We are a young company set up by urologists and radiologists, and we want a working machine in clinicians' hands soon. We need an air-powered robot that places needles and radioactive seeds in the prostate while the patient lies in an MRI scanner.

1. It works during imaging. Nothing on it is magnetic or carries current, and the needle is its only metal.
2. It handles 18-gauge needles (1.27 mm, 150 mm long) and seeds of 0.8 x 4.5 mm, one after another, without staff reaching into the bore.
3. Parallel needles cover a field 50 mm wide and 50 mm high. The needle also tilts 10° each way, up and down and sideways.
4. The tip reaches any depth from 65 to 100 mm beyond the robot's front end.
5. It carries 1 kg at the front end. Tissue resists the needle with up to 10 N.
6. The tip lands within 1 mm of the target. A new aim takes 5 s at most.
7. If air or power fails, the aim holds. Staff can stop it by hand at the scanner.
8. The scanner's images show where the robot is.
9. Whatever touches the patient comes off by hand for steam sterilising. The rest is draped.
10. In any pose, with the needle drawn in and without supply lines, it stays within 420 mm width, 450 mm height and 800 mm length. It stands on the scanner table or lies on one side in a hollow couch.
11. One person lifts it: 10 kg at most.
12. The control cabinet stands 7 m away. It supplies air at 4 to 8.3 bar and vacuum, and can hold any electronics.
13. We need two robots a year. We expect changes after the first trials, so single parts must be quick to remake.

The maker has a general machine shop with printing, moulding, sheet work and welding, and suppliers for casting, rubber, optics, ceramics and standard plastic hardware.

**Design reasoning**

**What the needle asks of the machine**

1. *Freedoms.* Aiming takes three shifts and two tilts. Roll about a round needle does nothing, so it is blocked, not driven. Depth, needle stroke and seed pusher are separate motions.

2. *Loads.* The nozzle tip is 191 mm ahead of the front ball joints, and the rear ones are 135 mm behind those. So 10 N down at the tip puts 10 × 326/135 = 24 N on the front pair. Platform and injector, about 1.1 kg, add some 9 N. At the flattest leg angle, 36°, each front leg carries 33/2/sin 36° = 28 N.

**Five legs instead of stacked slides**

3. *Layout.* With stacked slides, the first axis carries the other four motors with their screws and tubes, about 0.4 kg each, and every slide's play adds up. Six legs would need a motor just for roll. I use five legs in parallel. Four rise at about 45° from feet 312 mm apart, with a universal joint below and a ball joint above. Leg 5 lies along the needle with a universal joint at each end, so it also blocks roll.

4. *Reach.* Each leg has 64 mm of stroke. From foot pivot to ball, legs 1 to 4 run from 142 to 206 mm.

**Stepping with air through 7 m of hose**

5. *Drive.* A plain cylinder of 20 mm bore shares its air with 56 cm³ of hose. At 4 bar the two sides make a spring of about 1.5 N/mm, so 10 N would shift the needle some 7 mm. I use an air stepper motor, which counts steps and doesn't depend on trapped air.

6. *Motor.* Three diaphragms push a hoop round an orbit of 1 mm radius on three cranks. Diaphragms suit this short stroke: they have no sliding seal to leak or stick. The hoop's 38 teeth drive a gear of 36, which gives 18:1. The gear's bore is the nut of a four-start screw with 6 mm lead. Six steps make one crank turn, so a step is 6/(18 × 6) = 0.056 mm. At 300 steps a second the leg moves 16.6 mm/s.

7. *Force.* A diaphragm's mean diameter is 13 mm, so 4 bar gives 53 N. On the 1 mm crank that is 53 N·mm, or about 1,000 N at the screw without friction. With friction of 0.25 the thread passes about a fifth. I rate the leg at 130 N, and about 270 N at 8.3 bar, both to be tested. The need is 28 N.

8. *Holding.* The thread climbs at 3.7°, so any friction above 0.065 locks it. No brake is needed. Two flats on the screw run between four rollers, which stop it from turning.

9. *Bearings.* Each crank has four bought bearings with acetal rings and glass balls. The gear runs between two rows of 42 sapphire and PTFE balls.

**Needle, seed and depth in one line**

10. *Depth.* The sixth motor is the same. Its 30 mm screw is bored to 20 mm and serves as the needle's cylinder, so depth and stroke share one axis. Depth travel is 57 mm and the needle always makes its full 70 mm stroke. The tip ends 58 to 115 mm beyond the nozzle.

11. *Thrust.* Air acts on the ring between the 20 mm bore and the 12 mm rod, 201 mm². At 4 bar that is 80 N, about 73 N after friction. That is too much on bone, so a regulator in the cabinet cuts the needle's air to about 1.5 bar, or 30 N.

12. *Seeds.* A stylet piston of 6 mm bore rides inside the needle's rod. While it is drawn back, a puff of air brings a seed along a groove beside it into the needle's funnel. The stylet then pushes the seed out.

**A frame without metal**

13. *Frame.* Base (25 mm), rib (24 mm) and rear wall (20 mm) are PA6 plate joined by nylon screws. The rib's top edge is hollow, to clear leg 5's motor. Leg 5's 270 N puts about 240 N on the wall's top M6 screw, or 12 MPa.

14. *Other materials.* Motors, screws and injector mechanism are PPSU; the nozzle is too, because it must bear steam. Joint yokes, ball caps, rollers and guide bushings are acetal, to slide dry. Leg tubes and injector cases are clear polycarbonate. Platform rods and crank shafts are phenolic laminate.

15. *Holding down.* Three 80 mm suction cups grip the table, with about 300 N each at 0.8 bar of vacuum. In case the vacuum fails, a nylon strap 25 mm wide with an acetal buckle comes in the box. It runs over the base's edges, down through the middle two of its six windows and under the rib, and is tightened round the table top. For use on its side, the cups move to a post and two pads on the rear wall.

**Light, air and the image**

16. *Sensing.* The hoop breaks two light beams to count steps, and each leg and the depth axis has a light-beam limit for homing. All electronics stay in the cabinet.

17. *Lines.* Each motor takes three air hoses and a fibre sheath, the depth motor two sheaths. All lines from the cabinet but the stop button's meet at a 32-port connector on the rear wall, with two ports spare. Lines to leg 5 and the platform hang in bows long enough for the strokes. The seed tube runs uncut from the cabinet, so it has no joint to catch a seed.

18. *Stop and markers.* A bought fibre-optic stop button is clamped on the bundle behind the robot. A slanted ring and four balls filled with contrast liquid show the nose in the images.

**Making two a year**

- Frame, platform (except its rods), motor bodies, caps and hoops: milled from plate or bar. A changed part needs a new program and at most a simple jig.
- Tubes, screws, joint yokes, studs and most injector parts: turned, with flats, gaps and ports milled after.
- Diaphragms: silicone cured onto nylon cloth in small two-part moulds, one for each of two shapes. They need tooling because the cloth must be formed with its fold.
- Connector gasket: laser-cut silicone.
- Bought: bearings, balls, ceramic pins, O-rings, nylon screws and barbs, cups, strap with buckle (not in the model below), stop button, markers, needle and stylet.

**Assembly and service**

1. Lay bearings and the first ball row in the motor body. Add the hoop with its cranks in phase, the gear, the second row and the cap.
2. Fit diaphragms, clamp rings and cylinder caps, then the screw, guide bushings and rollers.
3. Add leg tubes and universal joints.
4. Build the platform round the injector and mount the legs.
5. Turn the ball caps home and leg 5's yoke square, then drill and lock each with a set screw.
6. Join the platform to base and rib. Add wall, connector, cups and lines.
7. To change a needle, unscrew the nozzle, run depth and needle fully out and unscrew the needle.

**Check against the brief**

1. No magnetic parts or current: met. Only the titanium needle is metal.
2. Needles and seeds: missed if a treatment takes more than one needle, the rest to be tested. Vacuum draws the needle back with 16 N against an estimated 13 N at worst, and the stylet with 2.3 N against 1.7 N. The seals must stay greased. A fresh needle has to be screwed in by hand. Whether one needle lasts a whole treatment is a question for the buyer; if not, a changer has to be designed.
3. Field: missed at the corners. At 25 mm aside the height left is √(206² − 140²) − √(142² − 90²) = 41 mm. A field 40 mm wide and 50 mm high is only just covered. Tilt of 10° is met mid-field only: the ball joints swing 20°, of which it takes about 11° there, and edge poses ask for more than they have. Nose up at the lowest height, leg 5 can touch the rib, so the controller bars these corners. Legs 1 to 4 need more stroke, their ball joints more swing and the rib a deeper hollow, all to be worked out; the robot gets taller.
4. Depth: met, 58 to 115 mm. At the 100 mm setting the tip already stands 30 mm out of the nozzle before the fast stroke. So the controller fires the needle with the depth drawn back, then runs the depth out.
5. Load: to be tested. The legs need 28 N and are rated at 130 N. At 4 bar the needle's 73 N would far exceed the 10 N needed, and it wouldn't stall gently on bone. The regulator's 1.5 bar, to be set by test, gives 30 N, which leave 7 N over 10 N of tissue and 13 N of drag.
6. Accuracy: missed when the load on a leg turns round, the rest to be tested. The nozzle's guide is bored to 1.35 mm, so the needle's lean moves the tip by 0.08/16 × 100 = 0.5 mm at 100 mm depth. A bore of 1.5 mm would let it lean by 0.8°, which is 1.4 mm. Each leg stops within half a step, 0.028 mm. At worst that adds 0.028/sin 36° × (1 + 2 × 291/135) = 0.25 mm at the tip. About 0.2 mm is left for all other play. The leg screws' threads alone have 0.2 mm, which does no harm only while the load on each leg keeps its direction. But 1 kg at the tip lifts the rear pair with 10 × 191/135 = 14 N, against some 2 N of weight. The needle's tip then drops by 0.2/sin 36° × 291/135 = 0.7 mm, so the play in the gears' nuts must be taken up; how is still open. Time: a full leg stroke takes 3.9 s if 300 steps a second hold through 7 m of hose, to be tested. At that speed the longer legs may have 83 mm of stroke at most, or it takes over 5 s.
7. Holding: missed for a hand stop during the needle's stroke, the rest to be tested. The screws hold aim and depth without air. Without vacuum the cups let go and the robot would stand by its weight alone, so the strap holds it down as well. Whether the strap clears the table's slide, and how it runs when the robot lies on its side, is to be tested. The needle's own piston is held only by seal friction. On a hand stop the cabinet shuts the motors' valves, and the valves of needle and stylet vent their hoses. How far the stylet still runs on, and whether it pushes a seed out, is to be tested. Even so, the needle's fast stroke may run out on the air in its hose before it has vented. A one-way throttle without metal, close to the needle's cylinder, must slow the stroke enough; its make and size have to be worked out by trial. The model below has neither this throttle nor what points 2, 3, 6 and 9 leave to be worked out, and all of it holds up the release.
8. Visible in images: not shown yet. The markers sit 91 mm behind the nozzle's tip, so up to 191 mm from the target. Whether one scan takes in both must be checked against the scanner's field of view.
9. Sterilising: missed for the stylet, which reaches the needle's tip but can't be taken out by hand. Nor can its cylinder, the piston rod, hub and tail plug, through which stylet and seeds reach the needle. All these must come out by hand for steam, and the seed tube must be sterile too; how, has to be worked out. The nozzle unscrews by hand. For the needle this is to be tested, since only seal friction keeps its rod from turning; if it turns, the rod needs a lock. The drape for the rest isn't in the model, and its fit round the nozzle must be settled.
10. Size: met with the present legs, leaving out the stop button on the lines: about 361 wide, 380 high at the top of travel and 720 long with leg 5 run out. Longer legs may add 70 mm of height at most, to be checked. On its side: to be tested. It lies on its right side only, and the pads lean 27°, so they need a hollow surface; the couch's radius has to be asked.
11. Mass: about 7.5 kg, estimated; to be weighed.
12. Supply: to be tested. If the motors don't keep their speed through 7 m, the hoses need another bore. The 0.8 bar of vacuum is assumed, and the buyer must confirm it.
13. Two a year, quick changes: met for milled and turned parts, which need at most a simple jig. Not shown for the rest: a new diaphragm shape needs a new mould, and the needle's funnelled end is a special order. Suppliers must give their delivery times.

design.py (build123d, millimetres) builds the pieces and their assembly, and ends with product, the parts list, where each made piece names the folder of its shop programs. Its other words: bodies: what moves as one, the first standing still; joins: how the copies of a body hold; joints: a tree, each at 0 in the pose drawn; loops: pins that close a linkage; couples: gears, screws, belts and cables; cables: drawn only; order: each copy with the way it comes from, and how far; show: about six seconds of the product at work; slings: cloth or cord fast to two bodies; yearly: how many are made in a year; spec: the ratings, loads, sizes and flows of such a product; drives: what moves each axis; tools: tool points with their payload. Part 1 of 3:

FILE: design.py
"""A pneumatic, metal-free robot that places needles in the prostate inside an MRI scanner."""

import math
from functools import cache

from build123d import *


# ---------------------------------------------------------------- standards
PITCH = {3: 0.5, 4: 0.7, 5: 0.8, 6: 1, 8: 1.25, 16: 2, 22: 1, 24: 1}  # M22 and M24 are fine
CLEAR = {3: 3.4, 4: 4.5, 5: 5.5, 6: 6.6}  # ISO 273, medium
COUNTERBORE = {3: 6.2, 4: 8.4, 5: 9, 6: 14}
SINK_D, SINK_ROOM_D = 8.4, 10.5  # ISO 2009 M4
LEAD_IN, BOND, PRESS = 0.4, 0.04, 0.04  # chamfer on fits; play of a bonded seat; grip of a hole on a pin or bearing that is captive as well
SEAL_LEAD_ANGLE, SEAL_BLEND_R, SEAL_EDGE_R = 15, 1.5, 0.1  # ISO 3601-2: lead-in for an O-ring, rounded toward the bore and at the mouth
GRUB_D, GRUB_L, GRUB_SUNK, GRUB_HOLE_D = 3, 6, 0.2, 3.2  # ISO 4766; its tip stands in a hole of the piece that it locks

# ---------------------------------------------------------------- frame
BASE_Z, BASE_T = 70, 25
LEG_X, LEG_Y = 156, 135
WALL_Y, WALL_T, LEG5_Z = 436, 20, 211
EDGE_R, STRUT_R = 4, 10
BASE_CORNER_R, BASE_REAR_X = 20, 82
BASE_FRONT_R, BASE_WAIST_R, BASE_FLANK_R = 320, 190, 560
BASE_WINDOWS = [[(22, 44, 8), (100, 41, 8), (100, 80, 8), (22, 180, 6)],
                [(22, 232, 6), (106, 116, 6), (131, 140, 6), (22, 324, 6)],
                [(22, 414, 7), (22, 382, 7), (74, 296, 6), (60, 414, 7)]]
POST_X0, POST_X1, POST_Y, POST_T, POST_AXIS, POST_EDGE = 100, 160, 67, 25, 46, 3
POST_HOLES = [(116, 7), (154, -7)]  # x, and how far aside: they keep clear of the cup's thread
CUPS = [(-140, POST_Y), (140, POST_Y), (0, 355)]
RIB_T = 24
RIB_SHAPE = [(27, 0, 0, 0), (WALL_Y, 0, 0, 0), (WALL_Y, 125, 0, 0), (420, 125, 14, 450), (220, 42, 150, 0), (27, 33, 24, 0)]  # hollow under the motor of leg 5
RIB_WINDOW = [(280, 23, 7), (410, 23, 7), (410, 90, 7)]
RIB_FOOT_SCREWS_Y = (64, 160, 256, 396)
RIB_WALL_SCREWS_Z, RIB_DOWEL_Z, DOWEL_VENT_D, WALL_RECESS_Z = (90, 121, 152), 168, 3, 184
WALL_BASE_SCREWS_X = (-58, -20, 20, 58)
WALL_WINDOW = [(-61, BASE_Z + 4, 7), (-14, BASE_Z + 4, 7), (-14, 198, 6, -210)]
HORNS = [((129, 196), 27), ((125, 27), -27)]  # seats of the cups when the robot lies on its side: middle, angle
HORN_W, HORN_STOCK, PAD_W, PAD_L, PAD_H, PAD_R, PAD_AXIS = 44, 6, 34, 55, 14, 12, 17
FRAME_GRIP, FRAME_SCREW_L = 13, 25  # frame screws M6 and M5: plate under the head, length
PLUG_X, PLUG_Z = 66, 111
SOCKET_W, SOCKET_H, SOCKET_T, SOCKET_R = 108, 76, 38, 6
PLUG_W, PLUG_H, PLUG_T, PLUG_R, PLUG_TAPPED = 112, 90, 20, 5, 16
GASKET_W, GASKET_H, GASKET_T, GASKET_ROOM, LAND_D, LAND_GAP = 86, 54, 2, 2.1, 5.2, 1.55
KEY_AT, KEY_DEEP, KEY_OUT, SEED_PORT_D = (48, 0), 12, 8, 4.2
PLUG_SCREWS = [(x, y) for x in (-47, 47) for y in (-31, 31)]
SOCKET_SCREWS_Z, SOCKET_SCREW_Y = (80, 142), 426
PORT_PITCH, PORT_D, PORT_SEAT, AIR_D, SLOT_Y, SLOT_W, SLOT_L, SLOT_DEEP = 10, 5.5, 8, 3.2, 15, 22, 84, 4
PORTS = [((k - 3.5) * PORT_PITCH, side * SLOT_Y + row * PORT_PITCH / 2) for side in (1, -1) for row in (1, -1) for k in range(8)]
SEED_PORT = PORTS[11]  # the seed hose runs through it uncut
SEALED_PORTS = [port for port in PORTS if port != SEED_PORT]
CLIP_Y, CLIP_Z, CLIP_W, CLIP_H, CLIP_T, CLIP_WALL, CLIP_HEAD = 255, 102, 24, 30, 16, 3, 9
STEM_D, STAR_D, STAR_T, STAR_NOTCH, STEM_L, STEM_SPIGOT = 16, 30, 7, 8, 35, 8
CUP_D, CUP_H, CUP_PLATE_D, CUP_BOSS_D, CUP_TOP, CUP_PORT_Z, CUP_PORT_ANGLES = 81, 9, 68, 26, 24, 19, (0, 90, 180)

# ---------------------------------------------------------------- air stepper motor
MOTOR_D, MOTOR_W, FLAT_R = 85, 30, 40.5
CAP_T, ROOM, BOSS_Z, BODY_BOSS_D, CAP_BOSS_D = 2, 6.5, 22.5, 52, 60
CYLINDERS, CRANKS, CRANK_R, THROW = (0, 120, 240), (60, 180, 300), 30, 1
BOLT_R, BOLT_ANGLES = 37.5, (35, 85, 155, 205, 275, 325)
POCKET_R, POCKET_LOBE_R, POCKET_BLEND = 28.2, 10.4, 12
BEARING_D, BEARING_BORE, BEARING_W, BEARING_RELIEF = 13, 7, 4, 11.5
CRANK_SHAFT_D, CRANK_COLLAR_D = 3, 8.4
HOOP_R, HOOP_W, LOBE_R, LUG_R, LUG_W = 23, 11, 9, 26.5, 10
GEAR_TEETH, HOOP_TEETH, TOOTH_W, TOOTH_TIP_R, TOOTH_GAP_R = 36, 38, 9, 0.6, 0.8
GEAR_POINTS, HOOP_POINTS = (19.1, 16.7), (20.4, 18)  # radii at which the straight flanks would meet
GEAR_W, TOOTH_RELIEF_R = 12, 20.5
BALL_D, BALL_COUNT, RACE_R, RACE_Z, RACE_GROOVE = 2.45, 42, 17.2, 6.4, 2.5
SCREW_D, SCREW_FLATS, SCREW_PITCH, STARTS, THREAD_DEEP, THREAD_ROOT, THREAD_PLAY = 30, 26, 1.5, 4, 0.7, 0.4, 0.1
SEAT_R, CYLINDER_D, RING_D, RING_BORE, PLUG_THREAD, CYL_CAP_T = 30, 16, 21, 15, 22, 5
MEMBRANE_T, MEMBRANE_GAP, FOLD_DEEP, WASHER_D, OUTER_WASHER_T = 0.4, 0.55, 1.5, 10, 1.6  # the silicone of rim and middle is squeezed by 25%
FABRIC_T, FOLD_R = 0.25, 0.8
SPANNER_R, SPANNER_D, SPANNER_DEEP = 7.3, 3, 3
BARB_R, BARB_AF, BARB_HEX, BARB_L, BARB_THREAD, BARB_STUD, BARB_BORE = 33, 7, 2.5, 11, 4, 4, 2
LINE_BARB_AF, LINE_BARB_THREAD, LINE_BARB_BORE = 5, 3, 1.5
GUIDE_D, GUIDE_Z, GUIDE_FLANGE_D, GUIDE_FLANGE_T, GUIDE_BORE = 44, 11, 48, 2.5, 30.2
GUIDE_LOCK_Z, GUIDE_LOCK_ANGLE, GUIDE_LOCK_DEEP = 17.5, 60, 2.5
ROLLER_D, ROLLER_W, ROLLER_Z, ROLLER_PIN_D, ROLLER_PIN_L, ROLLER_PIN_FROM, ROLLER_PLAY = 8, 10, 15.5, 2, 20, 15.2, 0.05
BEAM_D, RETURN_D, RETURN_R, RETURN_ANGLE, FIBRE_PORT_D, FIBRE_WAY = 1.5, 2, 39.5, 14, 6.5, 3
BRIDGE_W, BRIDGE_T, BRIDGE_GRIP, BRIDGE_POCKET = 10.8, 7.5, 3, (38, 7, 11, 3.5)  # pocket: radius, width, half angle, depth
LEAD = SCREW_PITCH * STARTS
REDUCTION = GEAR_TEETH / (HOOP_TEETH - GEAR_TEETH)
ROLLER_R = (SCREW_FLATS + ROLLER_D) / 2  # the rollers lie on the flats; those of leg 5 hold the platform against roll
ROLLER_PIN_DEEP = ROLLER_PIN_FROM + ROLLER_PIN_L / 2
BEAM_R = math.sqrt(LOBE_R**2 - THROW**2) * math.sqrt(0.5)
BEAMS = [(-CRANK_R - BEAM_R, side * BEAM_R) for side in (1, -1)]

# ---------------------------------------------------------------- legs; "_A" sizes count along the leg from its lower pivot
PIVOT_H, YOKE_D, FOOT_T, FOOT_SPIGOT_D, FOOT_SPIGOT_L, FOOT_BOLT_R, FOOT_SCREW_L = 20, 30, 5.5, 16, 3, 11.5, 16
EAR_R, EAR_NECK, EAR_BLEND, EAR_GAP, FORK_D, FORK_A = 9, 14, 3.2, 19.1, 28, 14
CROSS_W, CROSS_T, CROSS_CORNER, CROSS_HOLE_D, PIN_D, PIN_L, JOURNAL_L, SHANK_L = 19, 10, 4, 4.5, 5, 10, 4.3, 6.7
TUBE_A, TUBE_D, TUBE_BORE, PLUG_A, TUBE_SCREW_A, LIMIT_A, LIMIT_ROOM_D, LIMIT_ROOM_A, TUBE_SCREW_L = 15, 37, 31, 33, 23, 28, 13, 20, 12
MOTOR_A, FLANGE_T, CONE_D, CONE_STEP, CONE_TIP_D, CONE_L = 112, 7, 57, 2.5, 41, 18
BARB_POCKET_D, BARB_POCKET, HOSE_HOLE_D = 9, 3, 5.6
TIP_TAPPED, TIP_CORE = 7, 8.7  # the female thread on the screw's tip: 270 N shear it with 1.2 MPa
TIP_LOCK_Z, TIP_LOCK_TAPPED, YOKE_GRUB_L = 3.5, 3, 5  # the lock is drilled and tapped at assembly, through both pieces at once
THREAD_L, TIP_L, TONGUE_D, TONGUE_W, TONGUE_H, COLLAR_T, STUB_D, STUB_L = 90, 6, 25, 12, 2, 9, 12, 5
BALL_SEAT_D, BALL_Z, BALL_CAP_H, BALL_CAP_TOP_D, NECK_D = 16, 10, 14.5, 19, 7.5
STUD_COLLAR_D, STUD_COLLAR_T, STUD_POCKET, STUD_L, STUD_TAPPED = 14, 3.5, 2, 9, 12
SCREW_YOKE_A = 24  # the screw's shoulder under the upper pivot of leg 5

# ---------------------------------------------------------------- platform and injector; "_S" sizes count back from the ring's front face
ROD_X, ROD_D, SLEEVE_R, PLATFORM_EDGE = 50.5, 13, 11, 2
RING_R, RING_T, SADDLE_S, SEAT_D, NOTCH_R, NOTCH_W, NOTCH_CORNER, NOTCH_ROOT = 47.5, 13, 38, 68, 41.5, 22, 4.2, 2
ROD_S, ROD_WEB, ROD_PLUG_L = 18, 5, 6
STUD_S, STUD_FACE_R, STUD_ANGLE = 22, 47, 45
CRADLE_T, CRADLE_BORE = 22, 72
YOKE_S, YOKE_T, YOKE_BAR, YOKE_DROP, TONGUE_R, YOKE_SOCKET = 231, 21, 16, 30, 18, 10
NOSE_D, NOSE_BORE, NOSE_S, DOME_S, NOSE_TIP_D, NOSE_RIM = 64, 57, -131, -104, 36, 4
NOZZLE_D, NOZZLE_S, SPOUT_S, SPOUT_D, NOZZLE_BORE, FLUTE_D, FLUTE_DEEP = 27, -146, -169, 8, 13, 10, 3.5
SPOUT_BORE, SPOUT_GUIDE, THROAT_D, FLUTE_FROM = 1.35, 16, 3, 8
MARKER_S, MARKER_TILT, MARKER_D, MARKER_BALL_D, MARKER_BALL_R = -78, 40, 4.5, 8.5, 38
CASE_D, CASE_BORE, CASE_S, END_CAP_D, END_CAP_S, END_CAP_T, END_SLOT = 60, 54, 186, 62, 197, 6, (34, 15)
HEAD_D, HEAD_S, HEAD_RECESS_D, HEAD_RECESS, ARM_W, ARM_R, DEPTH_LIMIT_S = 36, -28, 22, 6, 14, 27.5, 2.5
SHOULDERS_S, SPIGOT_D, SPIGOT_L, BARREL_BORE, GLAND_D, GLAND_L, GLAND_PORT_R = (-6, 96), 24, 8, 20, 32, 18, 9
VENT_R, VENT_D, SPIGOT_THREAD, SPIGOT_MALE, FACE_SEAL_GAP = 9, 2, 6.4, 5.3, 0.8  # 8.3 bar shear this thread with 1.7 MPa
PISTON_ROD_D, PISTON_ROD_BORE, STYLET_BORE, PISTON_ROD_S, PISTON_HEAD, PISTON_SLEEVE_D = 12, 10, 6, (5, 183), 12, 16
BARREL_LEAD, STYLET_LEAD = 1.5, 1  # the mouths are 20.8 and 6.5 wide, for O-rings that stand 20.35 and 6.4 across
PISTON_GROOVE_D, GLAND_GROOVE_D = 17.35, 13.7  # the rings are squeezed lightly, so that vacuum draws the needle back
HEAD_LOCK_Z, HEAD_LOCK_SUNK, HEAD_LOCK_DEEP = 3.5, 1.7, 8  # the lock is drilled and tapped at assembly, through head and cylinder at once
HUB_L, HUB_BORE, HUB_TAPPED, TAIL_L, TAIL_BARB_X, END_SPIGOT, STYLET_GROOVE, STYLET_SEAT = 21.5, 1.1, 9.5, 7, 1.5, 3, (3, 4.4), 4
SEED_WAY_D, SEED_R, SEED_GROOVE, SEED_SLANT, SEED_SLANT_L = 1.5, 4.2, 1.4, 14, 11  # for seeds 0.8 x 4.5
SEED_SEAT_D, SEED_SEAT_MOUTH = 2.3, 2.6  # grips the PTFE tube of 2.5
COUPLING_ANGLE, COUPLING_SEAT_R, COUPLING_SEAT_D, COUPLING_STUD, COUPLING_D, COUPLING_L, COUPLING_PORT_H, KNOB_REACH = 118, 10, 9, 6, 11, 27, 9, 18
NEEDLE_D, NEEDLE_BORE, NEEDLE_L, NEEDLE_BEVEL, STYLET_D = 1.27, 1, 150, 20, 0.9  # 18 gauge
NEEDLE_THREAD, NEEDLE_STUD, NEEDLE_HEX, FUNNEL_D, FUNNEL_FROM, FUNNEL_TO, FUNNEL_THROAT_D, FUNNEL_VENT_D = 8, 7.5, 7.5, 5.8, -11.5, -3, 1.3, 0.6
NEEDLE_STROKE, STYLET_STROKE = 70, 163
CRADLE_S = STUD_S + LEG_Y - CRADLE_T / 2
BALL_R = STUD_FACE_R + STUD_COLLAR_T - STUD_POCKET + STUD_L
MOTOR_S = RING_T + MOTOR_W / 2

# ---------------------------------------------------------------- stop button on the bundle
STOP_W, STOP_L, STOP_H, STOP_FLANGE_T, STOP_R, BUNDLE_W, BUNDLE_T, CLAMP_T = 29, 68, 28, 12, 7, 44, 21, 10  # the channel squeezes four layers of 5.5 by 1
STOP_SCREWS = [(x, y) for x in (-8, 8) for y in (-28, 28)]
STOP_BOSS_L, STOP_LEAD_Z = 40, -14
STOP_HOLE_D, STOP_PANEL, STOP_ROOM_D, STOP_COLLAR_D, STOP_HEAD_D, STOP_TRAVEL, STOP_CUP_D, STOP_CUP_H = 16.2, 3, 23, 47, 31, 3, 64, 11

# ---------------------------------------------------------------- hoses
HOSE_D, LINE_D, VACUUM_D, BUNDLE_PITCH, SENSOR_X, LEAD_END = 5, 4, 5.5, 5.5, 4.5, (-234, 716, 72)
LINE_PORTS, VACUUM_PORT = [PORTS[k] for k in (8, 9, 31)], PORTS[24]
SOCKET_SEATS = {HOSE_D: [port for port in SEALED_PORTS if port not in (*LINE_PORTS, VACUUM_PORT)], LINE_D: LINE_PORTS, VACUUM_D: [VACUUM_PORT]}  # each as wide as its hose
LINE_CLIP_AT, LINE_CLIP_TURN, LINE_CLIP_RUN = (-8, 209, 310), -30, 10  # the lines run straight through it
BUNDLE_WAY = [((46, 548, 80), (-0.48, 0.7, -0.52), (0.1, -0.1, 1), 1.5), ((-16, 626, 40), (-0.66, 0.72, -0.15), (0, -0.5, 1), 1.3),  # middle, heading, up, spread
              ((-235, 745, 76), (-0.93, 0.25, 0.25), (0.2, -0.7, 0.6), 1.15)]

# ---------------------------------------------------------------- the pose
POSE_AT, POSE_PITCH = (2.5, -19, 247.5), 1.1
STOP_AT, STOP_AXIS, STOP_ALONG = (-104, 692, 72), (0.23, -0.75, 0.63), (0.97, 0.1, -0.24)


# ================================================================ helpers
def polar(radius, angle):
    return radius * math.cos(math.radians(angle)), radius * math.sin(math.radians(angle))


def outline(corners, plane=Plane.XY):
    """A sketch through (x, y, corner radius, radius of the edge that follows: + bulges to its left)."""
    corners = [(*c, 0, 0)[:4] for c in corners]
    with BuildSketch() as sketch:
        with BuildLine():
            for (x, y, _, bulge), end in zip(corners, corners[1:] + corners[:1]):
                RadiusArc((x, y), end[:2], bulge) if bulge else Line((x, y), end[:2])
        make_face()
        for x, y, radius, _ in corners:
            if radius:
                fillet(sketch.vertices().sort_by_distance((x, y, 0))[0], radius)
    face = sketch.sketch.faces()[0]
    return plane * (face if face.normal_at().Z > 0 else -face)


def turn(*points, mode=Mode.ADD):
    """Revolves the half section (r, z, radius of the edge that follows) about Z."""
    revolve(outline([(r, z, 0, *arc) for r, z, *arc in points], Plane.XZ), Axis.Z, mode=mode)


def flats(points, z, up=1):
    return [Plane((x, y, z), z_dir=(0, 0, up)) for x, y in points]


def radial(radius, angles, z=0):
    return [Plane((*polar(radius, a), z), x_dir=(0, 0, 1), z_dir=(*polar(1, a), 0)) for a in angles]


def holes(planes, *steps):
    """Stepped holes (diameter, depth) that go in against each plane's normal."""
    for diameter, depth in steps:
        with Locations(*planes):
            Cylinder(diameter / 2, depth, align=(Align.CENTER, Align.CENTER, Align.MAX), mode=Mode.SUBTRACT)


def core_depth(size, depth):
    return depth + 2 * PITCH[size]


def tapped(planes, size, depth):
    holes(planes, (size, depth), (size - PITCH[size], core_depth(size, depth)))


def countersunk(planes, depth, over=0.3):
    holes(planes, (CLEAR[4], depth))
    with Locations(*[plane.offset(over) for plane in planes]):
        Cone(CLEAR[4] / 2 - 0.2, SINK_D / 2 + over, (SINK_D - CLEAR[4]) / 2 + 0.2 + over, align=(Align.CENTER, Align.CENTER, Align.MAX), mode=Mode.SUBTRACT)


def rim(part, z):
    """The edges that lie in the level z."""
    return [e for e in part.edges() if abs(e.bounding_box().min.Z - z) < 1e-3 and abs(e.bounding_box().max.Z - z) < 1e-3]


def tube(outer, inner, z0, z1, lead=0):
    """A plain ring, with a lead-in on both outer edges."""
    r = outer / 2
    skin = [(r - lead, z0), (r, z0 + lead), (r, z1 - lead), (r - lead, z1)] if lead else [(r, z0), (r, z1)]
    turn((inner / 2, z0), *skin, (inner / 2, z1))


def seal_bore(part, diameter, z0, z1, lead):
    """A through bore for a piston's O-ring, with a rounded lead-in at each mouth."""
    r = diameter / 2
    mouth = r + lead * math.tan(math.radians(SEAL_LEAD_ANGLE))
    revolve(outline([(0, z0), (mouth, z0), (r, z0 + lead, SEAL_BLEND_R), (r, z1 - lead, SEAL_BLEND_R), (mouth, z1), (0, z1)], Plane.XZ), Axis.Z, mode=Mode.SUBTRACT)
    fillet([e for e in part.edges().filter_by(GeomType.CIRCLE) if abs(e.radius - mouth) < 1e-3], SEAL_EDGE_R)


def foot_bolts(x, y, turned=0):
    return [(x + dx, y + dy) for dx, dy in (polar(FOOT_BOLT_R, turned + 30 + 60 * k) for k in range(6))]


def foot_seat(x, y, face, back, turned=0):
    """The spigot hole and six screw holes of a universal joint's foot."""
    up = 1 if face > back else -1
    holes(flats([(x, y)], face, up), (FOOT_SPIGOT_D, FOOT_SPIGOT_L + 0.5))
    thick = abs(face - back)
    holes(flats(foot_bolts(x, y, turned), back, -up), (CLEAR[3], thick), (COUNTERBORE[3], thick - FOOT_SCREW_L + FOOT_T))


# ================================================================ frame
FEET = [(side * LEG_X, y) for y in (0, LEG_Y) for side in (-1, 1)]
BASE_SCREWS = [(0, y) for y in RIB_FOOT_SCREWS_Y]
POST_SCREWS = [(side * x, POST_Y + side * aside) for side in (-1, 1) for x, aside in POST_HOLES]
WALL_SCREWS = [(x, BASE_Z - BASE_T / 2) for x in WALL_BASE_SCREWS_X] + [(0, z) for z in RIB_WALL_SCREWS_Z]
FRAME_THREAD = FRAME_SCREW_L - FRAME_GRIP + 2


def base_outline():
    """Round the four feet, with hollow arcs between them."""
    r = BASE_CORNER_R
    rounds = [(LEG_X, 0, r, BASE_WAIST_R), (LEG_X, LEG_Y, r, BASE_FLANK_R), (BASE_REAR_X, WALL_Y, 0, 0), (-BASE_REAR_X, WALL_Y, 0, BASE_FLANK_R),
              (-LEG_X, LEG_Y, r, BASE_WAIST_R), (-LEG_X, 0, r, BASE_FRONT_R)]
    corners = []
    for (*a, ra, hollow), (*b, rb, _) in zip(rounds, rounds[1:] + rounds[:1]):
        a, b = Vector(a), Vector(b)
        if hollow:
            span, da, db = (b - a).length, hollow + ra, hollow + rb
            centre = a + (b - a).normalized().rotate(Axis.Z, -math.degrees(math.acos((span**2 + da**2 - db**2) / (2 * span * da)))) * da
            a, b = a + (centre - a).normalized() * ra, b + (centre - b).normalized() * rb
        corners += [(a.X, a.Y, 0, hollow)] + [(b.X, b.Y, 0, -rb)] * bool(rb)
    return outline(corners)


def base_windows():
    return [outline([(side * x, y, r) for x, y, r in window]) for window in BASE_WINDOWS for side in (1, -1)]


def make_base():
    """z = 0 is the top face, x = y = 0 lies between the front legs."""
    with BuildPart() as base:
        extrude(base_outline(), -BASE_T)
        fillet([e for z in (0, -BASE_T) for e in rim(base, z) if e.center().Y < WALL_Y - 1], EDGE_R)
        extrude(base_windows(), -BASE_T, mode=Mode.SUBTRACT)
        for z in (0, -BASE_T):
            fillet([e for wire in base.faces().filter_by(Plane.XY).sort_by_distance((0, 0, z))[0].inner_wires() for e in wire.edges()], STRUT_R)
        for x, y in FEET:
            foot_seat(x, y, 0, -BASE_T)
        holes(flats(CUPS, 0), (STEM_D, BASE_T))
        holes(flats(BASE_SCREWS, -BASE_T, -1), (CLEAR[6], BASE_T), (COUNTERBORE[6], BASE_T - FRAME_GRIP))
        holes(flats(POST_SCREWS, -BASE_T, -1), (CLEAR[5], BASE_T), (COUNTERBORE[5], BASE_T - FRAME_GRIP))
        tapped([Plane((x, WALL_Y, -BASE_T / 2), z_dir=(0, 1, 0)) for x in WALL_BASE_SCREWS_X], 6, FRAME_THREAD)
    return base.part


def make_rib():
    """x runs along the robot, y up from the base, z across."""
    with BuildPart() as rib:
        extrude(outline(RIB_SHAPE), RIB_T / 2, both=True)
        extrude(outline(RIB_WINDOW), RIB_T / 2, both=True, mode=Mode.SUBTRACT)
        fillet([e for side in (1, -1) for e in rim(rib, side * RIB_T / 2) if e.center().Y > 1 and e.center().X < WALL_Y - 1], STRUT_R)
        tapped([Plane((y, 0, 0), z_dir=(0, -1, 0)) for y in RIB_FOOT_SCREWS_Y], 6, FRAME_THREAD)
        tapped([Plane((WALL_Y, z - BASE_Z, 0), z_dir=(1, 0, 0)) for z in RIB_WALL_SCREWS_Z], 6, FRAME_THREAD)
        holes([Plane((WALL_Y, RIB_DOWEL_Z - BASE_Z, 0), z_dir=(1, 0, 0))], (PIN_D - PRESS, PIN_L + 2))
        holes(flats([(SOCKET_SCREW_Y, z - BASE_Z) for z in SOCKET_SCREWS_Z], RIB_T / 2), (CLEAR[5], RIB_T))
        holes(flats([(CLIP_Y, CLIP_Z - BASE_Z - CLIP_HEAD / 2)], RIB_T / 2), (CLEAR[4], RIB_T))
    return rib.part


def horn_point(horn, along, across):
    (x, z), angle = horn
    return x + polar(along, angle)[0] + polar(across, angle + 90)[0], z + polar(along, angle)[1] + polar(across, angle + 90)[1]


def horn_plane(horn):
    return Plane((*horn_point(horn, 0, 0), -PAD_AXIS), x_dir=(0, 0, 1), z_dir=(*polar(1, horn[1]), 0))


def wall_outline():
    (top, low), half, bottom, left = HORNS, HORN_W / 2, BASE_Z - BASE_T, -BASE_REAR_X
    return outline([(left, bottom, 5), (left, BASE_Z + 10, 0, 240), (-8, 233, 19), (*horn_point(top, -38, half), 30), horn_point(top, HORN_STOCK, half),
                    horn_point(top, HORN_STOCK, -half), (*horn_point(top, -4, -half), 6, 220), (*horn_point(low, -4, half), 6), horn_point(low, HORN_STOCK, half),
                    horn_point(low, HORN_STOCK, -half), (*horn_point(low, -83, -half), 30)])


def pad_outline(horn):
    return outline([horn_point(horn, HORN_STOCK, -PAD_W / 2), horn_point(horn, HORN_STOCK, PAD_W / 2),
                    (*horn_point(horn, -PAD_L, PAD_W / 2), PAD_R + 2), (*horn_point(horn, -PAD_L, -PAD_W / 2), PAD_R + 2)])


def socket_window():
    with BuildSketch() as sketch, Locations((PLUG_X, PLUG_Z)):
        RectangleRounded(SOCKET_W + 0.4, SOCKET_H + 0.4, SOCKET_R + 0.2)
    return sketch.sketch


def make_rear_wall():
    """x and y are the robot's x and z; z = 0 is the face toward the legs."""
    def free(edge):
        return all(horn_plane(horn).to_local_coords(edge.center()).Z < HORN_STOCK - 0.1 or (edge.center() - horn_plane(horn).origin).length > HORN_W for horn in HORNS)

    with BuildPart() as wall:
        extrude(wall_outline(), -WALL_T)
        extrude(outline(WALL_WINDOW), -WALL_T, mode=Mode.SUBTRACT)
        fillet([e for z in (0, -WALL_T) for e in rim(wall, z) if free(e)], EDGE_R)
        extrude([Pos(0, 0, -WALL_T) * pad_outline(horn) for horn in HORNS], -PAD_H)
        fillet([e for e in rim(wall, -WALL_T - PAD_H) if free(e)], PAD_R)
        with Locations(*map(horn_plane, HORNS)):
            Box(2 * HORN_W, HORN_W + 8, HORN_STOCK + 1, align=(Align.CENTER, Align.CENTER, Align.MIN), mode=Mode.SUBTRACT)
        tapped([horn_plane(horn) for horn in HORNS], STEM_D, 30)
        extrude(socket_window(), -WALL_T, mode=Mode.SUBTRACT)
        foot_seat(0, LEG5_Z, 0, -WALL_T, 30)
        holes(flats(WALL_SCREWS, -WALL_T, -1), (CLEAR[6], WALL_T), (COUNTERBORE[6], WALL_T - FRAME_GRIP))
        holes(flats([(0, RIB_DOWEL_Z)], 0), (PIN_D, PIN_L + 1), (DOWEL_VENT_D, WALL_T))
        holes(flats([(0, WALL_RECESS_Z)], -WALL_T, -1), (COUNTERBORE[6], 2))
    return wall.part


def post_outline():
    half = POST_T / 2
    return outline([(-half, 0), (-half, POST_AXIS, 0, half), (half, POST_AXIS), (half, 0)])


def make_post():
    """Takes a cup when the robot lies on its side. z = 0 is the outer end, y runs up."""
    length = POST_X1 - POST_X0
    with BuildPart() as post:
        extrude(post_outline(), -length)
        fillet([e for z in (0, -length) for e in rim(post, z) if e.center().Y > 1], POST_EDGE)
        tapped(flats([(0, POST_AXIS)], 0), STEM_D, 30)
        tapped([Plane((aside, 0, x - POST_X1), z_dir=(0, -1, 0)) for x, aside in POST_HOLES], 5, FRAME_THREAD)
    return post.part


def star():
    with BuildSketch() as sketch:
        Circle(STAR_D / 2)
        with PolarLocations(STAR_D / 2 + STAR_NOTCH / 4, 8):
            Circle(STAR_NOTCH / 2 + 0.1, mode=Mode.SUBTRACT)
    return sketch.sketch


def make_cup_stem():
    r, spigot = STEM_D / 2, STEM_SPIGOT / 2
    with BuildPart() as stem:
        extrude(star(), STAR_T)
        turn((0, -8), (spigot - 1, -8), (spigot, -7), (spigot, -2), (spigot - 1, -2), (spigot - 1, 0), (r - 1.5, 0), (r - 1.5, STAR_T + 3), (r, STAR_T + 3),
             (r, STAR_T + STEM_L - 1.5), (r - 1.5, STAR_T + STEM_L), (0, STAR_T + STEM_L))
    return stem.part


def make_lock_nut():
    with BuildPart() as nut:
        extrude(star(), STAR_T)
        holes(flats([(0, 0)], STAR_T), (STEM_D, STAR_T))
    return nut.part


def make_connector_socket():
    """Hoses and sheaths are bonded into its ports."""
    with BuildPart() as socket:
        with BuildSketch():
            RectangleRounded(SOCKET_W, SOCKET_H, SOCKET_R)
        extrude(amount=-SOCKET_T)
        for diameter, ports in SOCKET_SEATS.items():
            holes(flats(ports, -SOCKET_T, -1), (AIR_D, SOCKET_T), (diameter, PORT_SEAT))
        holes(flats([SEED_PORT], 0), (SEED_PORT_D, SOCKET_T))
        holes(flats([KEY_AT], 0), (PIN_D + 0.05, KEY_DEEP))
        tapped(flats(PLUG_SCREWS, 0), 5, PLUG_TAPPED)
        tapped([Plane((SOCKET_W / 2, z - PLUG_Z, SOCKET_SCREW_Y - WALL_Y - WALL_T), z_dir=(1, 0, 0)) for z in SOCKET_SCREWS_Z], 5, 13)
    return socket.part


def make_connector_gasket():
    with BuildPart() as gasket:
        with BuildSketch():
            RectangleRounded(GASKET_W, GASKET_H, PLUG_R)
        extrude(amount=GASKET_T)
        holes(flats(SEALED_PORTS, GASKET_T), (AIR_D, GASKET_T))
        holes(flats([SEED_PORT], GASKET_T), (SEED_PORT_D, GASKET_T))
    return gasket.part


def make_connector_plug():
    """Its rim bears on the socket, and a land round each port squeezes the gasket by 22%; the key lets it on one way only."""
    with BuildPart() as plug:
        with BuildSketch():
            RectangleRounded(PLUG_W, PLUG_H, PLUG_R)
        extrude(amount=PLUG_T)
        with BuildSketch():
            RectangleRounded(GASKET_W + 0.6, GASKET_H + 0.6, PLUG_R + 0.3)
        extrude(amount=GASKET_ROOM, mode=Mode.SUBTRACT)
        with BuildSketch(Plane.XY.offset(LAND_GAP)), Locations(*SEALED_PORTS):
            Circle(LAND_D / 2)
        extrude(amount=GASKET_ROOM - LAND_GAP)
        with BuildSketch(Plane.XY.offset(PLUG_T)), Locations((0, SLOT_Y), (0, -SLOT_Y)):
            RectangleRounded(SLOT_L, SLOT_W, 7)
        extrude(amount=-SLOT_DEEP, mode=Mode.SUBTRACT)
        holes(flats(PORTS, PLUG_T), (AIR_D, PLUG_T), (PORT_D, SLOT_DEEP + PORT_SEAT))
        holes(flats([SEED_PORT], PLUG_T), (SEED_PORT_D, PLUG_T))
        holes(flats([KEY_AT], 0, -1), (PIN_D + 0.2, KEY_OUT + 1))
        holes(flats(PLUG_SCREWS, PLUG_T), (CLEAR[5], PLUG_T), (COUNTERBORE[5], SLOT_DEEP))
    return plug.part


def make_hose_clip():
    """An L that holds the hoses against the rib. x = 0 lies on the rib, y = 0 is the top."""
    inner = CLIP_T - CLIP_WALL
    with BuildPart() as clip:
        extrude(outline([(0, 0), (CLIP_T, 0, 5), (CLIP_T, -CLIP_H, 1), (inner, -CLIP_H, 1), (inner, -CLIP_HEAD, 3.2), (0, -CLIP_HEAD)]), CLIP_W / 2, both=True)
        holes([Plane((CLIP_T, -CLIP_HEAD / 2, 0), z_dir=(1, 0, 0))], (CLEAR[4], CLIP_T))
    return clip.part


# ================================================================ air stepper motor: z along the screw, +z toward the platform, x through the first cylinder
CRANK_AXES = [polar(CRANK_R, a) for a in CRANKS]
BOLTS = [polar(BOLT_R, a) for a in BOLT_ANGLES]
BARBS = [polar(BARB_R, a) for a in CYLINDERS]
RETURNS = [polar(RETURN_R, 180 - side * RETURN_ANGLE) for side in (1, -1)]
FIBRE_PORTS = [polar(BOLT_R + 0.5, 180 - side * (RETURN_ANGLE - 2)) for side in (1, -1)]
SPLIT_Z = MOTOR_W / 2 - CAP_T
RING_H = FLAT_R - CYL_CAP_T - SEAT_R - MEMBRANE_GAP


def motor_outline():
    with BuildSketch() as sketch:
        Circle(MOTOR_D / 2)
        with PolarLocations(FLAT_R + 5, 3):
            Rectangle(10, MOTOR_D / 2, mode=Mode.SUBTRACT)
    return sketch.sketch


def pocket_outline(play=0):
    with BuildSketch() as sketch:
        Circle(POCKET_R - play)
        with Locations(*CRANK_AXES):
            Circle(POCKET_LOBE_R - play)
        fillet([v for v in sketch.vertices() if abs(math.hypot(v.X, v.Y) - POCKET_R + play) < 0.01 and min(math.dist((v.X, v.Y), c) for c in CRANK_AXES) < POCKET_LOBE_R + 0.1], POCKET_BLEND + play)
    return sketch.sketch


def teeth(count, radii, outer_round, inner_round):
    """Short teeth with straight flanks, round at tip and root; one outer point lies on +x."""
    with BuildSketch() as sketch:
        Polygon(*[polar(radii[k % 2], 180 * k / count) for k in range(2 * count)], align=None)
        for radius, size in zip(radii, (outer_round, inner_round)):
            fillet([v for v in sketch.vertices() if abs(math.hypot(v.X, v.Y) - radius) < 0.01], size)
    return sketch.sketch


def guide_lock(diameter, side=1):
    return radial(diameter / 2, [side * GUIDE_LOCK_ANGLE], side * GUIDE_LOCK_Z)


def housing_seats(side):
    """What body and cap both have: guide seat with its lock, ball race, crank seats, screw and fibre holes."""
    holes(flats([(0, 0)], side * BOSS_Z, side), (SCREW_D + 1, BOSS_Z), (GUIDE_D, BOSS_Z - GUIDE_Z), (GUIDE_FLANGE_D + 0.2, GUIDE_FLANGE_T))
    holes(guide_lock(CAP_BOSS_D, side), (GRUB_D, (CAP_BOSS_D - GUIDE_D) / 2 + 1))
    with Locations((0, 0, side * RACE_Z)):
        Torus(RACE_R, RACE_GROOVE / 2, mode=Mode.SUBTRACT)
    holes(flats(CRANK_AXES, side * ROOM, -side), (BEARING_D - PRESS, BEARING_W + 0.1), (BEARING_RELIEF, BEARING_W + 0.6))
    for points, diameter in ((BOLTS, CLEAR[4]), (BEAMS, BEAM_D), (RETURNS, RETURN_D)):
        holes(flats(points, MOTOR_W / 2), (diameter, MOTOR_W))


def make_motor_body():
    with BuildPart() as body:
        extrude(Pos(0, 0, SPLIT_Z) * motor_outline(), -SPLIT_Z - MOTOR_W / 2)
        tube(BODY_BOSS_D, SCREW_D, -BOSS_Z, -MOTOR_W / 2)
        chamfer(body.edges().filter_by(GeomType.CIRCLE).group_by(Axis.Z)[0].sort_by(SortBy.RADIUS)[-1], LEAD_IN)
        extrude(Pos(0, 0, SPLIT_Z) * pocket_outline(), -SPLIT_Z - ROOM, mode=Mode.SUBTRACT)
        housing_seats(-1)
        holes(radial(FLAT_R, CYLINDERS), (PLUG_THREAD, CYL_CAP_T + 1), (RING_D, FLAT_R - SEAT_R), (CYLINDER_D, FLAT_R - LUG_R + 0.5))
        holes(flats(BARBS, -MOTOR_W / 2, -1), (BARB_THREAD, MOTOR_W / 2 - CYLINDER_D / 2))
    return body.part


def make_motor_cap():
    """Its three-lobed spigot sets the crank seats in line with the body's."""
    with BuildPart() as cap:
        extrude(Pos(0, 0, SPLIT_Z) * motor_outline(), CAP_T)
        extrude(Pos(0, 0, SPLIT_Z) * pocket_outline(0.02), ROOM - SPLIT_Z)
        chamfer(rim(cap, ROOM), LEAD_IN)
        tube(CAP_BOSS_D, SCREW_D, MOTOR_W / 2, BOSS_Z)
        chamfer(cap.edges().filter_by(GeomType.CIRCLE).group_by(Axis.Z)[-1].sort_by(SortBy.RADIUS)[-1], LEAD_IN)
        housing_seats(1)
    return cap.part


def hoop_outline():
    with BuildSketch() as sketch:
        Circle(HOOP_R)
        with Locations(*CRANK_AXES):
            Circle(LOBE_R)
        with PolarLocations(LUG_R - 5, 3):
            Rectangle(10, LUG_W)
        fillet([v for v in sketch.vertices() if abs(math.hypot(v.X, v.Y) - HOOP_R) < 0.01], 3.2)
    return sketch.sketch


def make_hoop():
    with BuildPart() as hoop:
        extrude(hoop_outline(), HOOP_W / 2, both=True)
        extrude(teeth(HOOP_TEETH, HOOP_POINTS, TOOTH_GAP_R, TOOTH_TIP_R), HOOP_W / 2, both=True, mode=Mode.SUBTRACT)
        for side in (1, -1):
            holes(flats([(0, 0)], side * HOOP_W / 2, side), (2 * TOOTH_RELIEF_R, (HOOP_W - TOOTH_W) / 2))
            holes(flats(CRANK_AXES, side * HOOP_W / 2, side), (BEARING_D - PRESS, BEARING_W), (BEARING_RELIEF, HOOP_W))
        holes(radial(LUG_R, CYLINDERS), (3, 5.2), (3 - PITCH[3], 6))
    return hoop.part


def thread_groove(r, root, start, span):
    """A stretch of one right-hand groove with 60 degree flanks, in a rod of radius r; root is its width at the bottom."""
    mouth = root / 2 + (THREAD_DEEP + 0.1) * math.tan(math.radians(30))
    section = outline([(r + 0.1, -mouth), (r + 0.1, mouth), (r - THREAD_DEEP, root / 2), (r - THREAD_DEEP, -root / 2)], Plane.XZ)
    return Pos(0, 0, LEAD * start / 360) * Rot(0, 0, start) * Solid.sweep(section, Wire(Edge.make_helix(LEAD, LEAD * span / 360, r)), is_frenet=True)


def nut_room():
    """What the nut's thread leaves free."""
    r = SCREW_D / 2 + THREAD_PLAY
    groove = thread_groove(r, SCREW_PITCH - THREAD_ROOT - 2 * THREAD_DEEP * math.tan(math.radians(30)), 0, 360)
    with BuildPart() as room:
        Cylinder(r, GEAR_W + 0.4)
        add([Pos(0, 0, GEAR_W / 2 - k * SCREW_PITCH) * groove for k in range(round((GEAR_W + LEAD) / SCREW_PITCH) + 1)], mode=Mode.SUBTRACT)
    return room.part


def make_gear():
    """Its bore is the nut of the four-start screw; its rims are the inner ball races."""
    with BuildPart() as gear:
        extrude(teeth(GEAR_TEETH, GEAR_POINTS, TOOTH_TIP_R, TOOTH_GAP_R), TOOTH_W / 2, both=True)
        Cylinder(RACE_R, GEAR_W)
        with Locations((0, 0, RACE_Z), (0, 0, -RACE_Z)):
            Torus(RACE_R, RACE_GROOVE / 2, mode=Mode.SUBTRACT)
        add(nut_room(), mode=Mode.SUBTRACT)
    return gear.part


def make_crank_shaft():
    r, end = CRANK_SHAFT_D / 2 - BOND / 2, ROOM + BEARING_W
    with BuildPart() as shaft:
        turn((0, -end), (BEARING_BORE / 2 - LEAD_IN, -end), (BEARING_BORE / 2, LEAD_IN - end), (BEARING_BORE / 2, -ROOM), (r, -ROOM), (r, end - LEAD_IN), (r - LEAD_IN, end), (0, end))
    return shaft.part


def make_eccentric():
    """About its own journal; the shaft's hole lies THROW toward +x."""
    with BuildPart() as eccentric:
        tube(BEARING_BORE, 0, -ROOM, ROOM, LEAD_IN)
        Cylinder(CRANK_COLLAR_D / 2, HOOP_W - 2 * BEARING_W)
        holes(flats([(THROW, 0)], ROOM), (CRANK_SHAFT_D, 2 * ROOM))
    return eccentric.part


def make_crank_bushing():
    with BuildPart() as bushing:
        tube(BEARING_BORE, CRANK_SHAFT_D, 0, BEARING_W, LEAD_IN)
    return bushing.part


def diaphragm_layer(aside, out, under, over):
    """One layer of a diaphragm, between two heights above its face toward the hoop. It is moulded with its middle where the hoop holds it"""
    inner, outer, floor = WASHER_D / 2 + 0.15, CYLINDER_D / 2 - 0.15, -FOLD_DEEP
    with BuildPart() as middle:
        turn((1.6, out + under), (inner + under, out + under), (inner + under, floor + under), (inner + over, floor + under), (inner + over, out + over), (1.6, out + over))
    with BuildPart() as layer:
        turn((0, floor + under), (outer - FOLD_R, floor + under, under - FOLD_R), (outer - under, floor + FOLD_R), (outer - under, under), (RING_D / 2 - 0.1, under),
             (RING_D / 2 - 0.1, over), (outer - over, over), (outer - over, floor + FOLD_R, FOLD_R - over), (outer - FOLD_R, floor + over), (0, floor + over))
        holes(flats([(0, aside)], 0), (2 * inner + under + over, FOLD_DEEP))
        add(Pos(0, aside, 0) * middle.part)
    return layer.part


PRESSED, VENTED = (0, -THROW), (polar(THROW, 60)[1], THROW / 2)  # a diaphragm's middle: aside, out


def make_pressed_fabric():
    """Nylon, on the side toward the hoop: it carries the pressure. The weave's diagonal lies in the plane of the orbit."""
    return diaphragm_layer(*PRESSED, 0, FABRIC_T)


def make_vented_fabric():
    return diaphragm_layer(*VENTED, 0, FABRIC_T)


def make_pressed_diaphragm():
    """Silicone of 50 Shore A, vulcanised onto the fabric's pressure side: it seals."""
    return diaphragm_layer(*PRESSED, FABRIC_T, FABRIC_T + MEMBRANE_T)


def make_vented_diaphragm():
    return diaphragm_layer(*VENTED, FABRIC_T, FABRIC_T + MEMBRANE_T)


def make_inner_washer():
    with BuildPart() as washer:
        tube(WASHER_D, 3.2, 0, SEAT_R - LUG_R)
    return washer.part


def make_outer_washer():
    with BuildPart() as washer:
        tube(WASHER_D, 3.2, 0, OUTER_WASHER_T)
    return washer.part


def make_clamp_ring():
    """The groove takes the air round to the cross hole, however the ring is turned."""
    r = RING_D / 2 - 0.05
    with BuildPart() as ring:
        turn((RING_BORE / 2, 0), (r, 0), (r, 1.2), (r - 1, 1.2), (r - 1, RING_H - 1.2), (r, RING_H - 1.2), (r, RING_H), (RING_BORE / 2, RING_H))
        holes(radial(r, (0, 180), RING_H / 2), (2.5, 4))
    return ring.part


def make_cylinder_cap():
    """Screwed down on the clamp ring. PTFE tape seals and locks its thread, which 8.3 bar shear with 1.3 MPa."""
    with BuildPart() as cap:
        tube(PLUG_THREAD, 0, -CYL_CAP_T, 0, LEAD_IN)
        holes(flats([polar(SPANNER_R, 30 + 60 * k) for k in range(6)], 0), (SPANNER_D, SPANNER_DEEP))
    return cap.part


def roller_pin_faces():
    return [Plane((side * ROLLER_R, ROLLER_PIN_FROM, ROLLER_Z), z_dir=(0, 1, 0)) for side in (1, -1)]


def make_guide_bushing():
    """A grub screw takes the rollers' torque, and the seat shuts their pins in."""
    r, under = GUIDE_D / 2 + 0.025, BOSS_Z - GUIDE_FLANGE_T
    with BuildPart() as bushing:
        turn((GUIDE_BORE / 2, GUIDE_Z + 0.2), (r - LEAD_IN, GUIDE_Z + 0.2), (r, GUIDE_Z + 0.2 + LEAD_IN), (r, under), (GUIDE_FLANGE_D / 2, under), (GUIDE_FLANGE_D / 2, BOSS_Z),
             (GUIDE_BORE / 2 + LEAD_IN, BOSS_Z), (GUIDE_BORE / 2, BOSS_Z - LEAD_IN))
        with Locations((0, 0, under)):
            Box(GUIDE_FLANGE_D, ROLLER_W + 0.2, under, align=(Align.CENTER, Align.CENTER, Align.MAX), mode=Mode.SUBTRACT)
        holes(roller_pin_faces(), (ROLLER_PIN_D - PRESS, ROLLER_PIN_DEEP))
        holes(guide_lock(GUIDE_D + 1), (GRUB_HOLE_D, GUIDE_LOCK_DEEP + 0.5))
    return bushing.part


def make_roller():
    with BuildPart() as roller:
        tube(ROLLER_D, ROLLER_PIN_D + ROLLER_PLAY, -ROLLER_W / 2, ROLLER_W / 2, LEAD_IN)
    return roller.part


def arc_slot(radius, width, half_angle):
    with BuildSketch() as sketch:
        SlotArc(Edge.make_circle(radius, start_angle=180 - half_angle, end_angle=180 + half_angle), width)
    return sketch.sketch


def make_fibre_bridge():
    """Covers the two encoder fibres where they loop back."""
    with BuildPart() as bridge:
        extrude(arc_slot(BOLT_R, BRIDGE_W, 180 - BOLT_ANGLES[2]), BRIDGE_T, dir=(0, 0, 1))
        fillet(rim(bridge, BRIDGE_T), 1)
        extrude(arc_slot(*BRIDGE_POCKET[:3]), BRIDGE_POCKET[3], dir=(0, 0, 1), mode=Mode.SUBTRACT)
        holes(flats(BOLTS[2:4], BRIDGE_T), (CLEAR[4], BRIDGE_T), (COUNTERBORE[4], BRIDGE_T - BRIDGE_GRIP))
    return bridge.part


# ================================================================ legs
def ear_outline(face):
    """One ear seen along its pin, which lies at the origin; it stands on the level y = -face."""
    with BuildSketch() as sketch:
        Circle(EAR_R)
        Rectangle(EAR_NECK, face + 1, align=(Align.CENTER, Align.MAX))
        with Locations((0, -face)):
            Rectangle(2 * YOKE_D, YOKE_D, align=(Align.CENTER, Align.MAX))
        fillet([v for v in sketch.vertices() if abs(abs(v.X) - EAR_NECK / 2) < 0.01], EAR_BLEND)
    return sketch.sketch


def fork(plane, face):
    """Cuts two ears on the pin along the plane's normal."""
    extrude(plane * ear_outline(face), YOKE_D, both=True, mode=Mode.INTERSECT)
    with Locations(plane * Pos(0, -face)):
        Box(2 * YOKE_D, YOKE_D, EAR_GAP, align=(Align.CENTER, Align.MIN, Align.CENTER), mode=Mode.SUBTRACT)
    holes([plane.offset(YOKE_D / 2)], (PIN_D + 0.05, YOKE_D))

FORK_PLANE = Plane((0, 0, 0), x_dir=(0, -1, 0), z_dir=(1, 0, 0))
TUBE_SCREW_ANGLES, LIMIT_ANGLES = range(0, 360, 60), (90, 270)


def tip_lock(diameter, z=TIP_LOCK_Z):
    return radial(diameter / 2, [90], z)


def make_foot_yoke():
    """z = 0 is the face that is screwed down; the pin lies along y."""
    r, spigot = YOKE_D / 2, FOOT_SPIGOT_D / 2 - 0.02
    with BuildPart() as yoke:
        turn((0, -FOOT_SPIGOT_L), (spigot - LEAD_IN, -FOOT_SPIGOT_L), (spigot, LEAD_IN - FOOT_SPIGOT_L), (spigot, 0), (r, 0), (r, PIVOT_H, -r), (0, PIVOT_H + r))
        fork(Plane.XZ.shift_origin((0, 0, PIVOT_H)), PIVOT_H - FOOT_T)
        tapped(flats(foot_bolts(0, 0), 0, -1), 3, FOOT_T + 1.5)
    return yoke.part


def make_tube_yoke():
    """The origin is the pivot; the pin lies along x."""
    r, plug = FORK_D / 2, TUBE_BORE / 2 - 0.03
    with BuildPart() as yoke:
        turn((0, -r, -r), (r, 0), (r, TUBE_A), (plug, TUBE_A), (plug, PLUG_A - LEAD_IN), (plug - LEAD_IN, PLUG_A), (LIMIT_ROOM_D / 2, PLUG_A), (LIMIT_ROOM_D / 2, LIMIT_ROOM_A), (0, LIMIT_ROOM_A))
        fork(FORK_PLANE, FORK_A)
        holes(radial(TUBE_BORE / 2, TUBE_SCREW_ANGLES, TUBE_SCREW_A) + radial(TUBE_BORE / 2, LIMIT_ANGLES, LIMIT_A), (4, TUBE_BORE / 2 - 3))
    return yoke.part


def make_screw_yoke():
    """The upper fork of leg 5. It is screwed onto the lead screw's tip, turned back until its pin is square to the flats, and locked there."""
    r = FORK_D / 2
    with BuildPart() as yoke:
        turn((0, -r, -r), (r, 0), (r, SCREW_YOKE_A), (0, SCREW_YOKE_A))
        fork(FORK_PLANE, FORK_A)
        holes(flats([(0, 0)], SCREW_YOKE_A), (PLUG_THREAD, TIP_TAPPED), (PLUG_THREAD - 1, TIP_CORE))
        holes(tip_lock(FORK_D, SCREW_YOKE_A - TIP_LOCK_Z), (GRUB_D, 5))
    return yoke.part


def make_cross():
    with BuildPart() as cross:
        Box(CROSS_W, CROSS_W, CROSS_T)
        chamfer(cross.edges().filter_by(Axis.Z), CROSS_CORNER)
        holes(radial(CROSS_W / 2, (0, 90)), (CROSS_HOLE_D, CROSS_W))
    return cross.part


def make_cross_pin():
    """The knurled shank passes the ear without touching it, and is pressed into the cross up to the shoulder."""
    r, shank = PIN_D / 2, CROSS_HOLE_D / 2 + 0.04
    with BuildPart() as pin:
        turn((0, -SHANK_L), (shank - LEAD_IN, -SHANK_L), (shank, LEAD_IN - SHANK_L), (shank, 0), (r, 0), (r, JOURNAL_L - LEAD_IN), (r - LEAD_IN, JOURNAL_L), (0, JOURNAL_L))
    return pin.part


def motor_flange(bolt_d):
    """The holes of a flange that lies under the motor."""
    face = -MOTOR_W / 2
    holes(flats([(0, 0)], face), (BODY_BOSS_D + 0.1, BOSS_Z + face + 0.2))
    holes(flats(BARBS, face), (BARB_POCKET_D, BARB_POCKET), (HOSE_HOLE_D, FLANGE_T))
    holes(flats(BOLTS, face), (bolt_d, FLANGE_T))
    holes(flats(FIBRE_PORTS, face), (FIBRE_PORT_D, FLANGE_T))
    with Locations((FIBRE_PORTS[0][0], 0, face)):  # takes the fibres from one port to the other
        Box(FIBRE_WAY, 2 * FIBRE_PORTS[0][1], 2 * FIBRE_WAY, mode=Mode.SUBTRACT)


def make_leg_tube():
    """In the motor's coordinates."""
    under = -MOTOR_W / 2 - FLANGE_T
    with BuildPart() as leg:
        extrude(Pos(0, 0, under) * motor_outline(), FLANGE_T)
        turn((0, under), (CONE_D / 2, under), (CONE_D / 2, under - CONE_STEP), (CONE_TIP_D / 2, under - CONE_L), (TUBE_D / 2, under - CONE_L), (TUBE_D / 2, TUBE_A - MOTOR_A), (0, TUBE_A - MOTOR_A))
        holes(flats([(0, 0)], 0), (TUBE_BORE, MOTOR_A))
        motor_flange(4)
        countersunk(radial(TUBE_D / 2, TUBE_SCREW_ANGLES, TUBE_SCREW_A - MOTOR_A), 5)
        holes(radial(TUBE_D / 2, LIMIT_ANGLES, LIMIT_A - MOTOR_A), (CLEAR[4], 5))
    return leg.part


def screw_blank(z0, z1):
    """With the two flats for the rollers."""
    tube(SCREW_D, 0, z0, z1)
    Box(SCREW_FLATS, 2 * SCREW_D, 4 * (z1 - z0), mode=Mode.INTERSECT)


def screw_thread(z0, z1):
    """Four starts; the flats break each groove twice a turn."""
    groove = thread_groove(SCREW_D / 2, THREAD_ROOT, 18, 144)
    add([Pos(0, 0, z1 - k * SCREW_PITCH) * Rot(0, 0, side) * groove for k in range(round((z1 - z0) / SCREW_PITCH) + 3) for side in (0, 180)], mode=Mode.SUBTRACT)


def make_lead_screw():
    """z = 0 is the shoulder under the ball cap."""
    tip, tail = PLUG_THREAD / 2, -THREAD_L - TONGUE_H
    with BuildPart() as screw:
        tube(TONGUE_D, 0, tail, -THREAD_L)
        Box(TONGUE_W, SCREW_D, -2 * tail, mode=Mode.INTERSECT)
        screw_blank(-THREAD_L, 0)
        turn((0, 0), (tip - 0.8, 0), (tip - 0.8, 1.5), (tip, 1.5), (tip, TIP_L - 0.6), (tip - 0.6, TIP_L), (0, TIP_L))
        with Locations((0, 0, BALL_Z)):
            Sphere(BALL_SEAT_D / 2, mode=Mode.SUBTRACT)
        tapped(tip_lock(PLUG_THREAD), GRUB_D, TIP_LOCK_TAPPED)
        tapped(flats([(0, 0)], tail, -1), 4, 10)
        screw_thread(-THREAD_L, 0)
    return screw.part


def make_tail_collar():
    """Stops the screw at both ends of its stroke; the head of its screw has broken the limit beam 2 before the lower one."""
    with BuildPart() as collar:
        tube(SCREW_D, 0, -COLLAR_T, 0, LEAD_IN)
        tube(STUB_D, 0, -COLLAR_T - STUB_L, -COLLAR_T)
        Box(SCREW_FLATS, SCREW_D, 4 * COLLAR_T, mode=Mode.INTERSECT)
        Box(TONGUE_W + 0.1, SCREW_D, 2 * TONGUE_H + 0.4, mode=Mode.SUBTRACT)
        holes(flats([(0, 0)], 0), (CLEAR[4], COLLAR_T + STUB_L))
    return collar.part


def make_ball_cap():
    r = SCREW_D / 2
    with BuildPart() as cap:
        turn((0, 0), (r, 0), (r, BALL_CAP_H - r + BALL_CAP_TOP_D / 2), (BALL_CAP_TOP_D / 2, BALL_CAP_H), (0, BALL_CAP_H))
        Box(SCREW_FLATS, SCREW_D, 2 * BALL_CAP_H, mode=Mode.INTERSECT)
        holes(flats([(0, 0)], 0, -1), (PLUG_THREAD, TIP_TAPPED), (PLUG_THREAD - 1, TIP_CORE), (BALL_SEAT_D, BALL_Z))
        holes(tip_lock(SCREW_D), (GRUB_D, 6))
        with Locations((0, 0, BALL_Z)):
            Sphere(BALL_SEAT_D / 2, mode=Mode.SUBTRACT)
    return cap.part


def make_ball_stud():
    r, neck = BALL_SEAT_D / 2 - 0.04, NECK_D / 2
    end, root = -0.9 * r, math.sqrt(r * r - neck * neck)
    with BuildPart() as stud:
        turn((0, end), (math.sqrt(r * r - end * end), end, -r), (r, 0, -r), (neck, root), (neck, STUD_L), (0, STUD_L))
        tapped(flats([(0, 0)], STUD_L), 4, STUD_TAPPED)
    return stud.part


def make_stud_collar():
    r = STUD_COLLAR_D / 2
    with BuildPart() as collar:
        turn((CLEAR[4] / 2, 0), (r, 0), (r, STUD_COLLAR_T - 1), (r - 1, STUD_COLLAR_T), (NECK_D / 2 + 0.05, STUD_COLLAR_T), (NECK_D / 2 + 0.05, STUD_COLLAR_T - STUD_POCKET), (CLEAR[4] / 2, STUD_COLLAR_T - STUD_POCKET))
    return collar.part


# ================================================================ platform: z along the needle, which points to +z; y up
RODS = [(-ROD_X, 0), (ROD_X, 0)]
STUD_ANGLES = (180 + STUD_ANGLE, -STUD_ANGLE)
NOTCHES, LUGS, MARKER_ANGLES = (90, 180, 270), (90, 270), (45, 135, 225, 315)
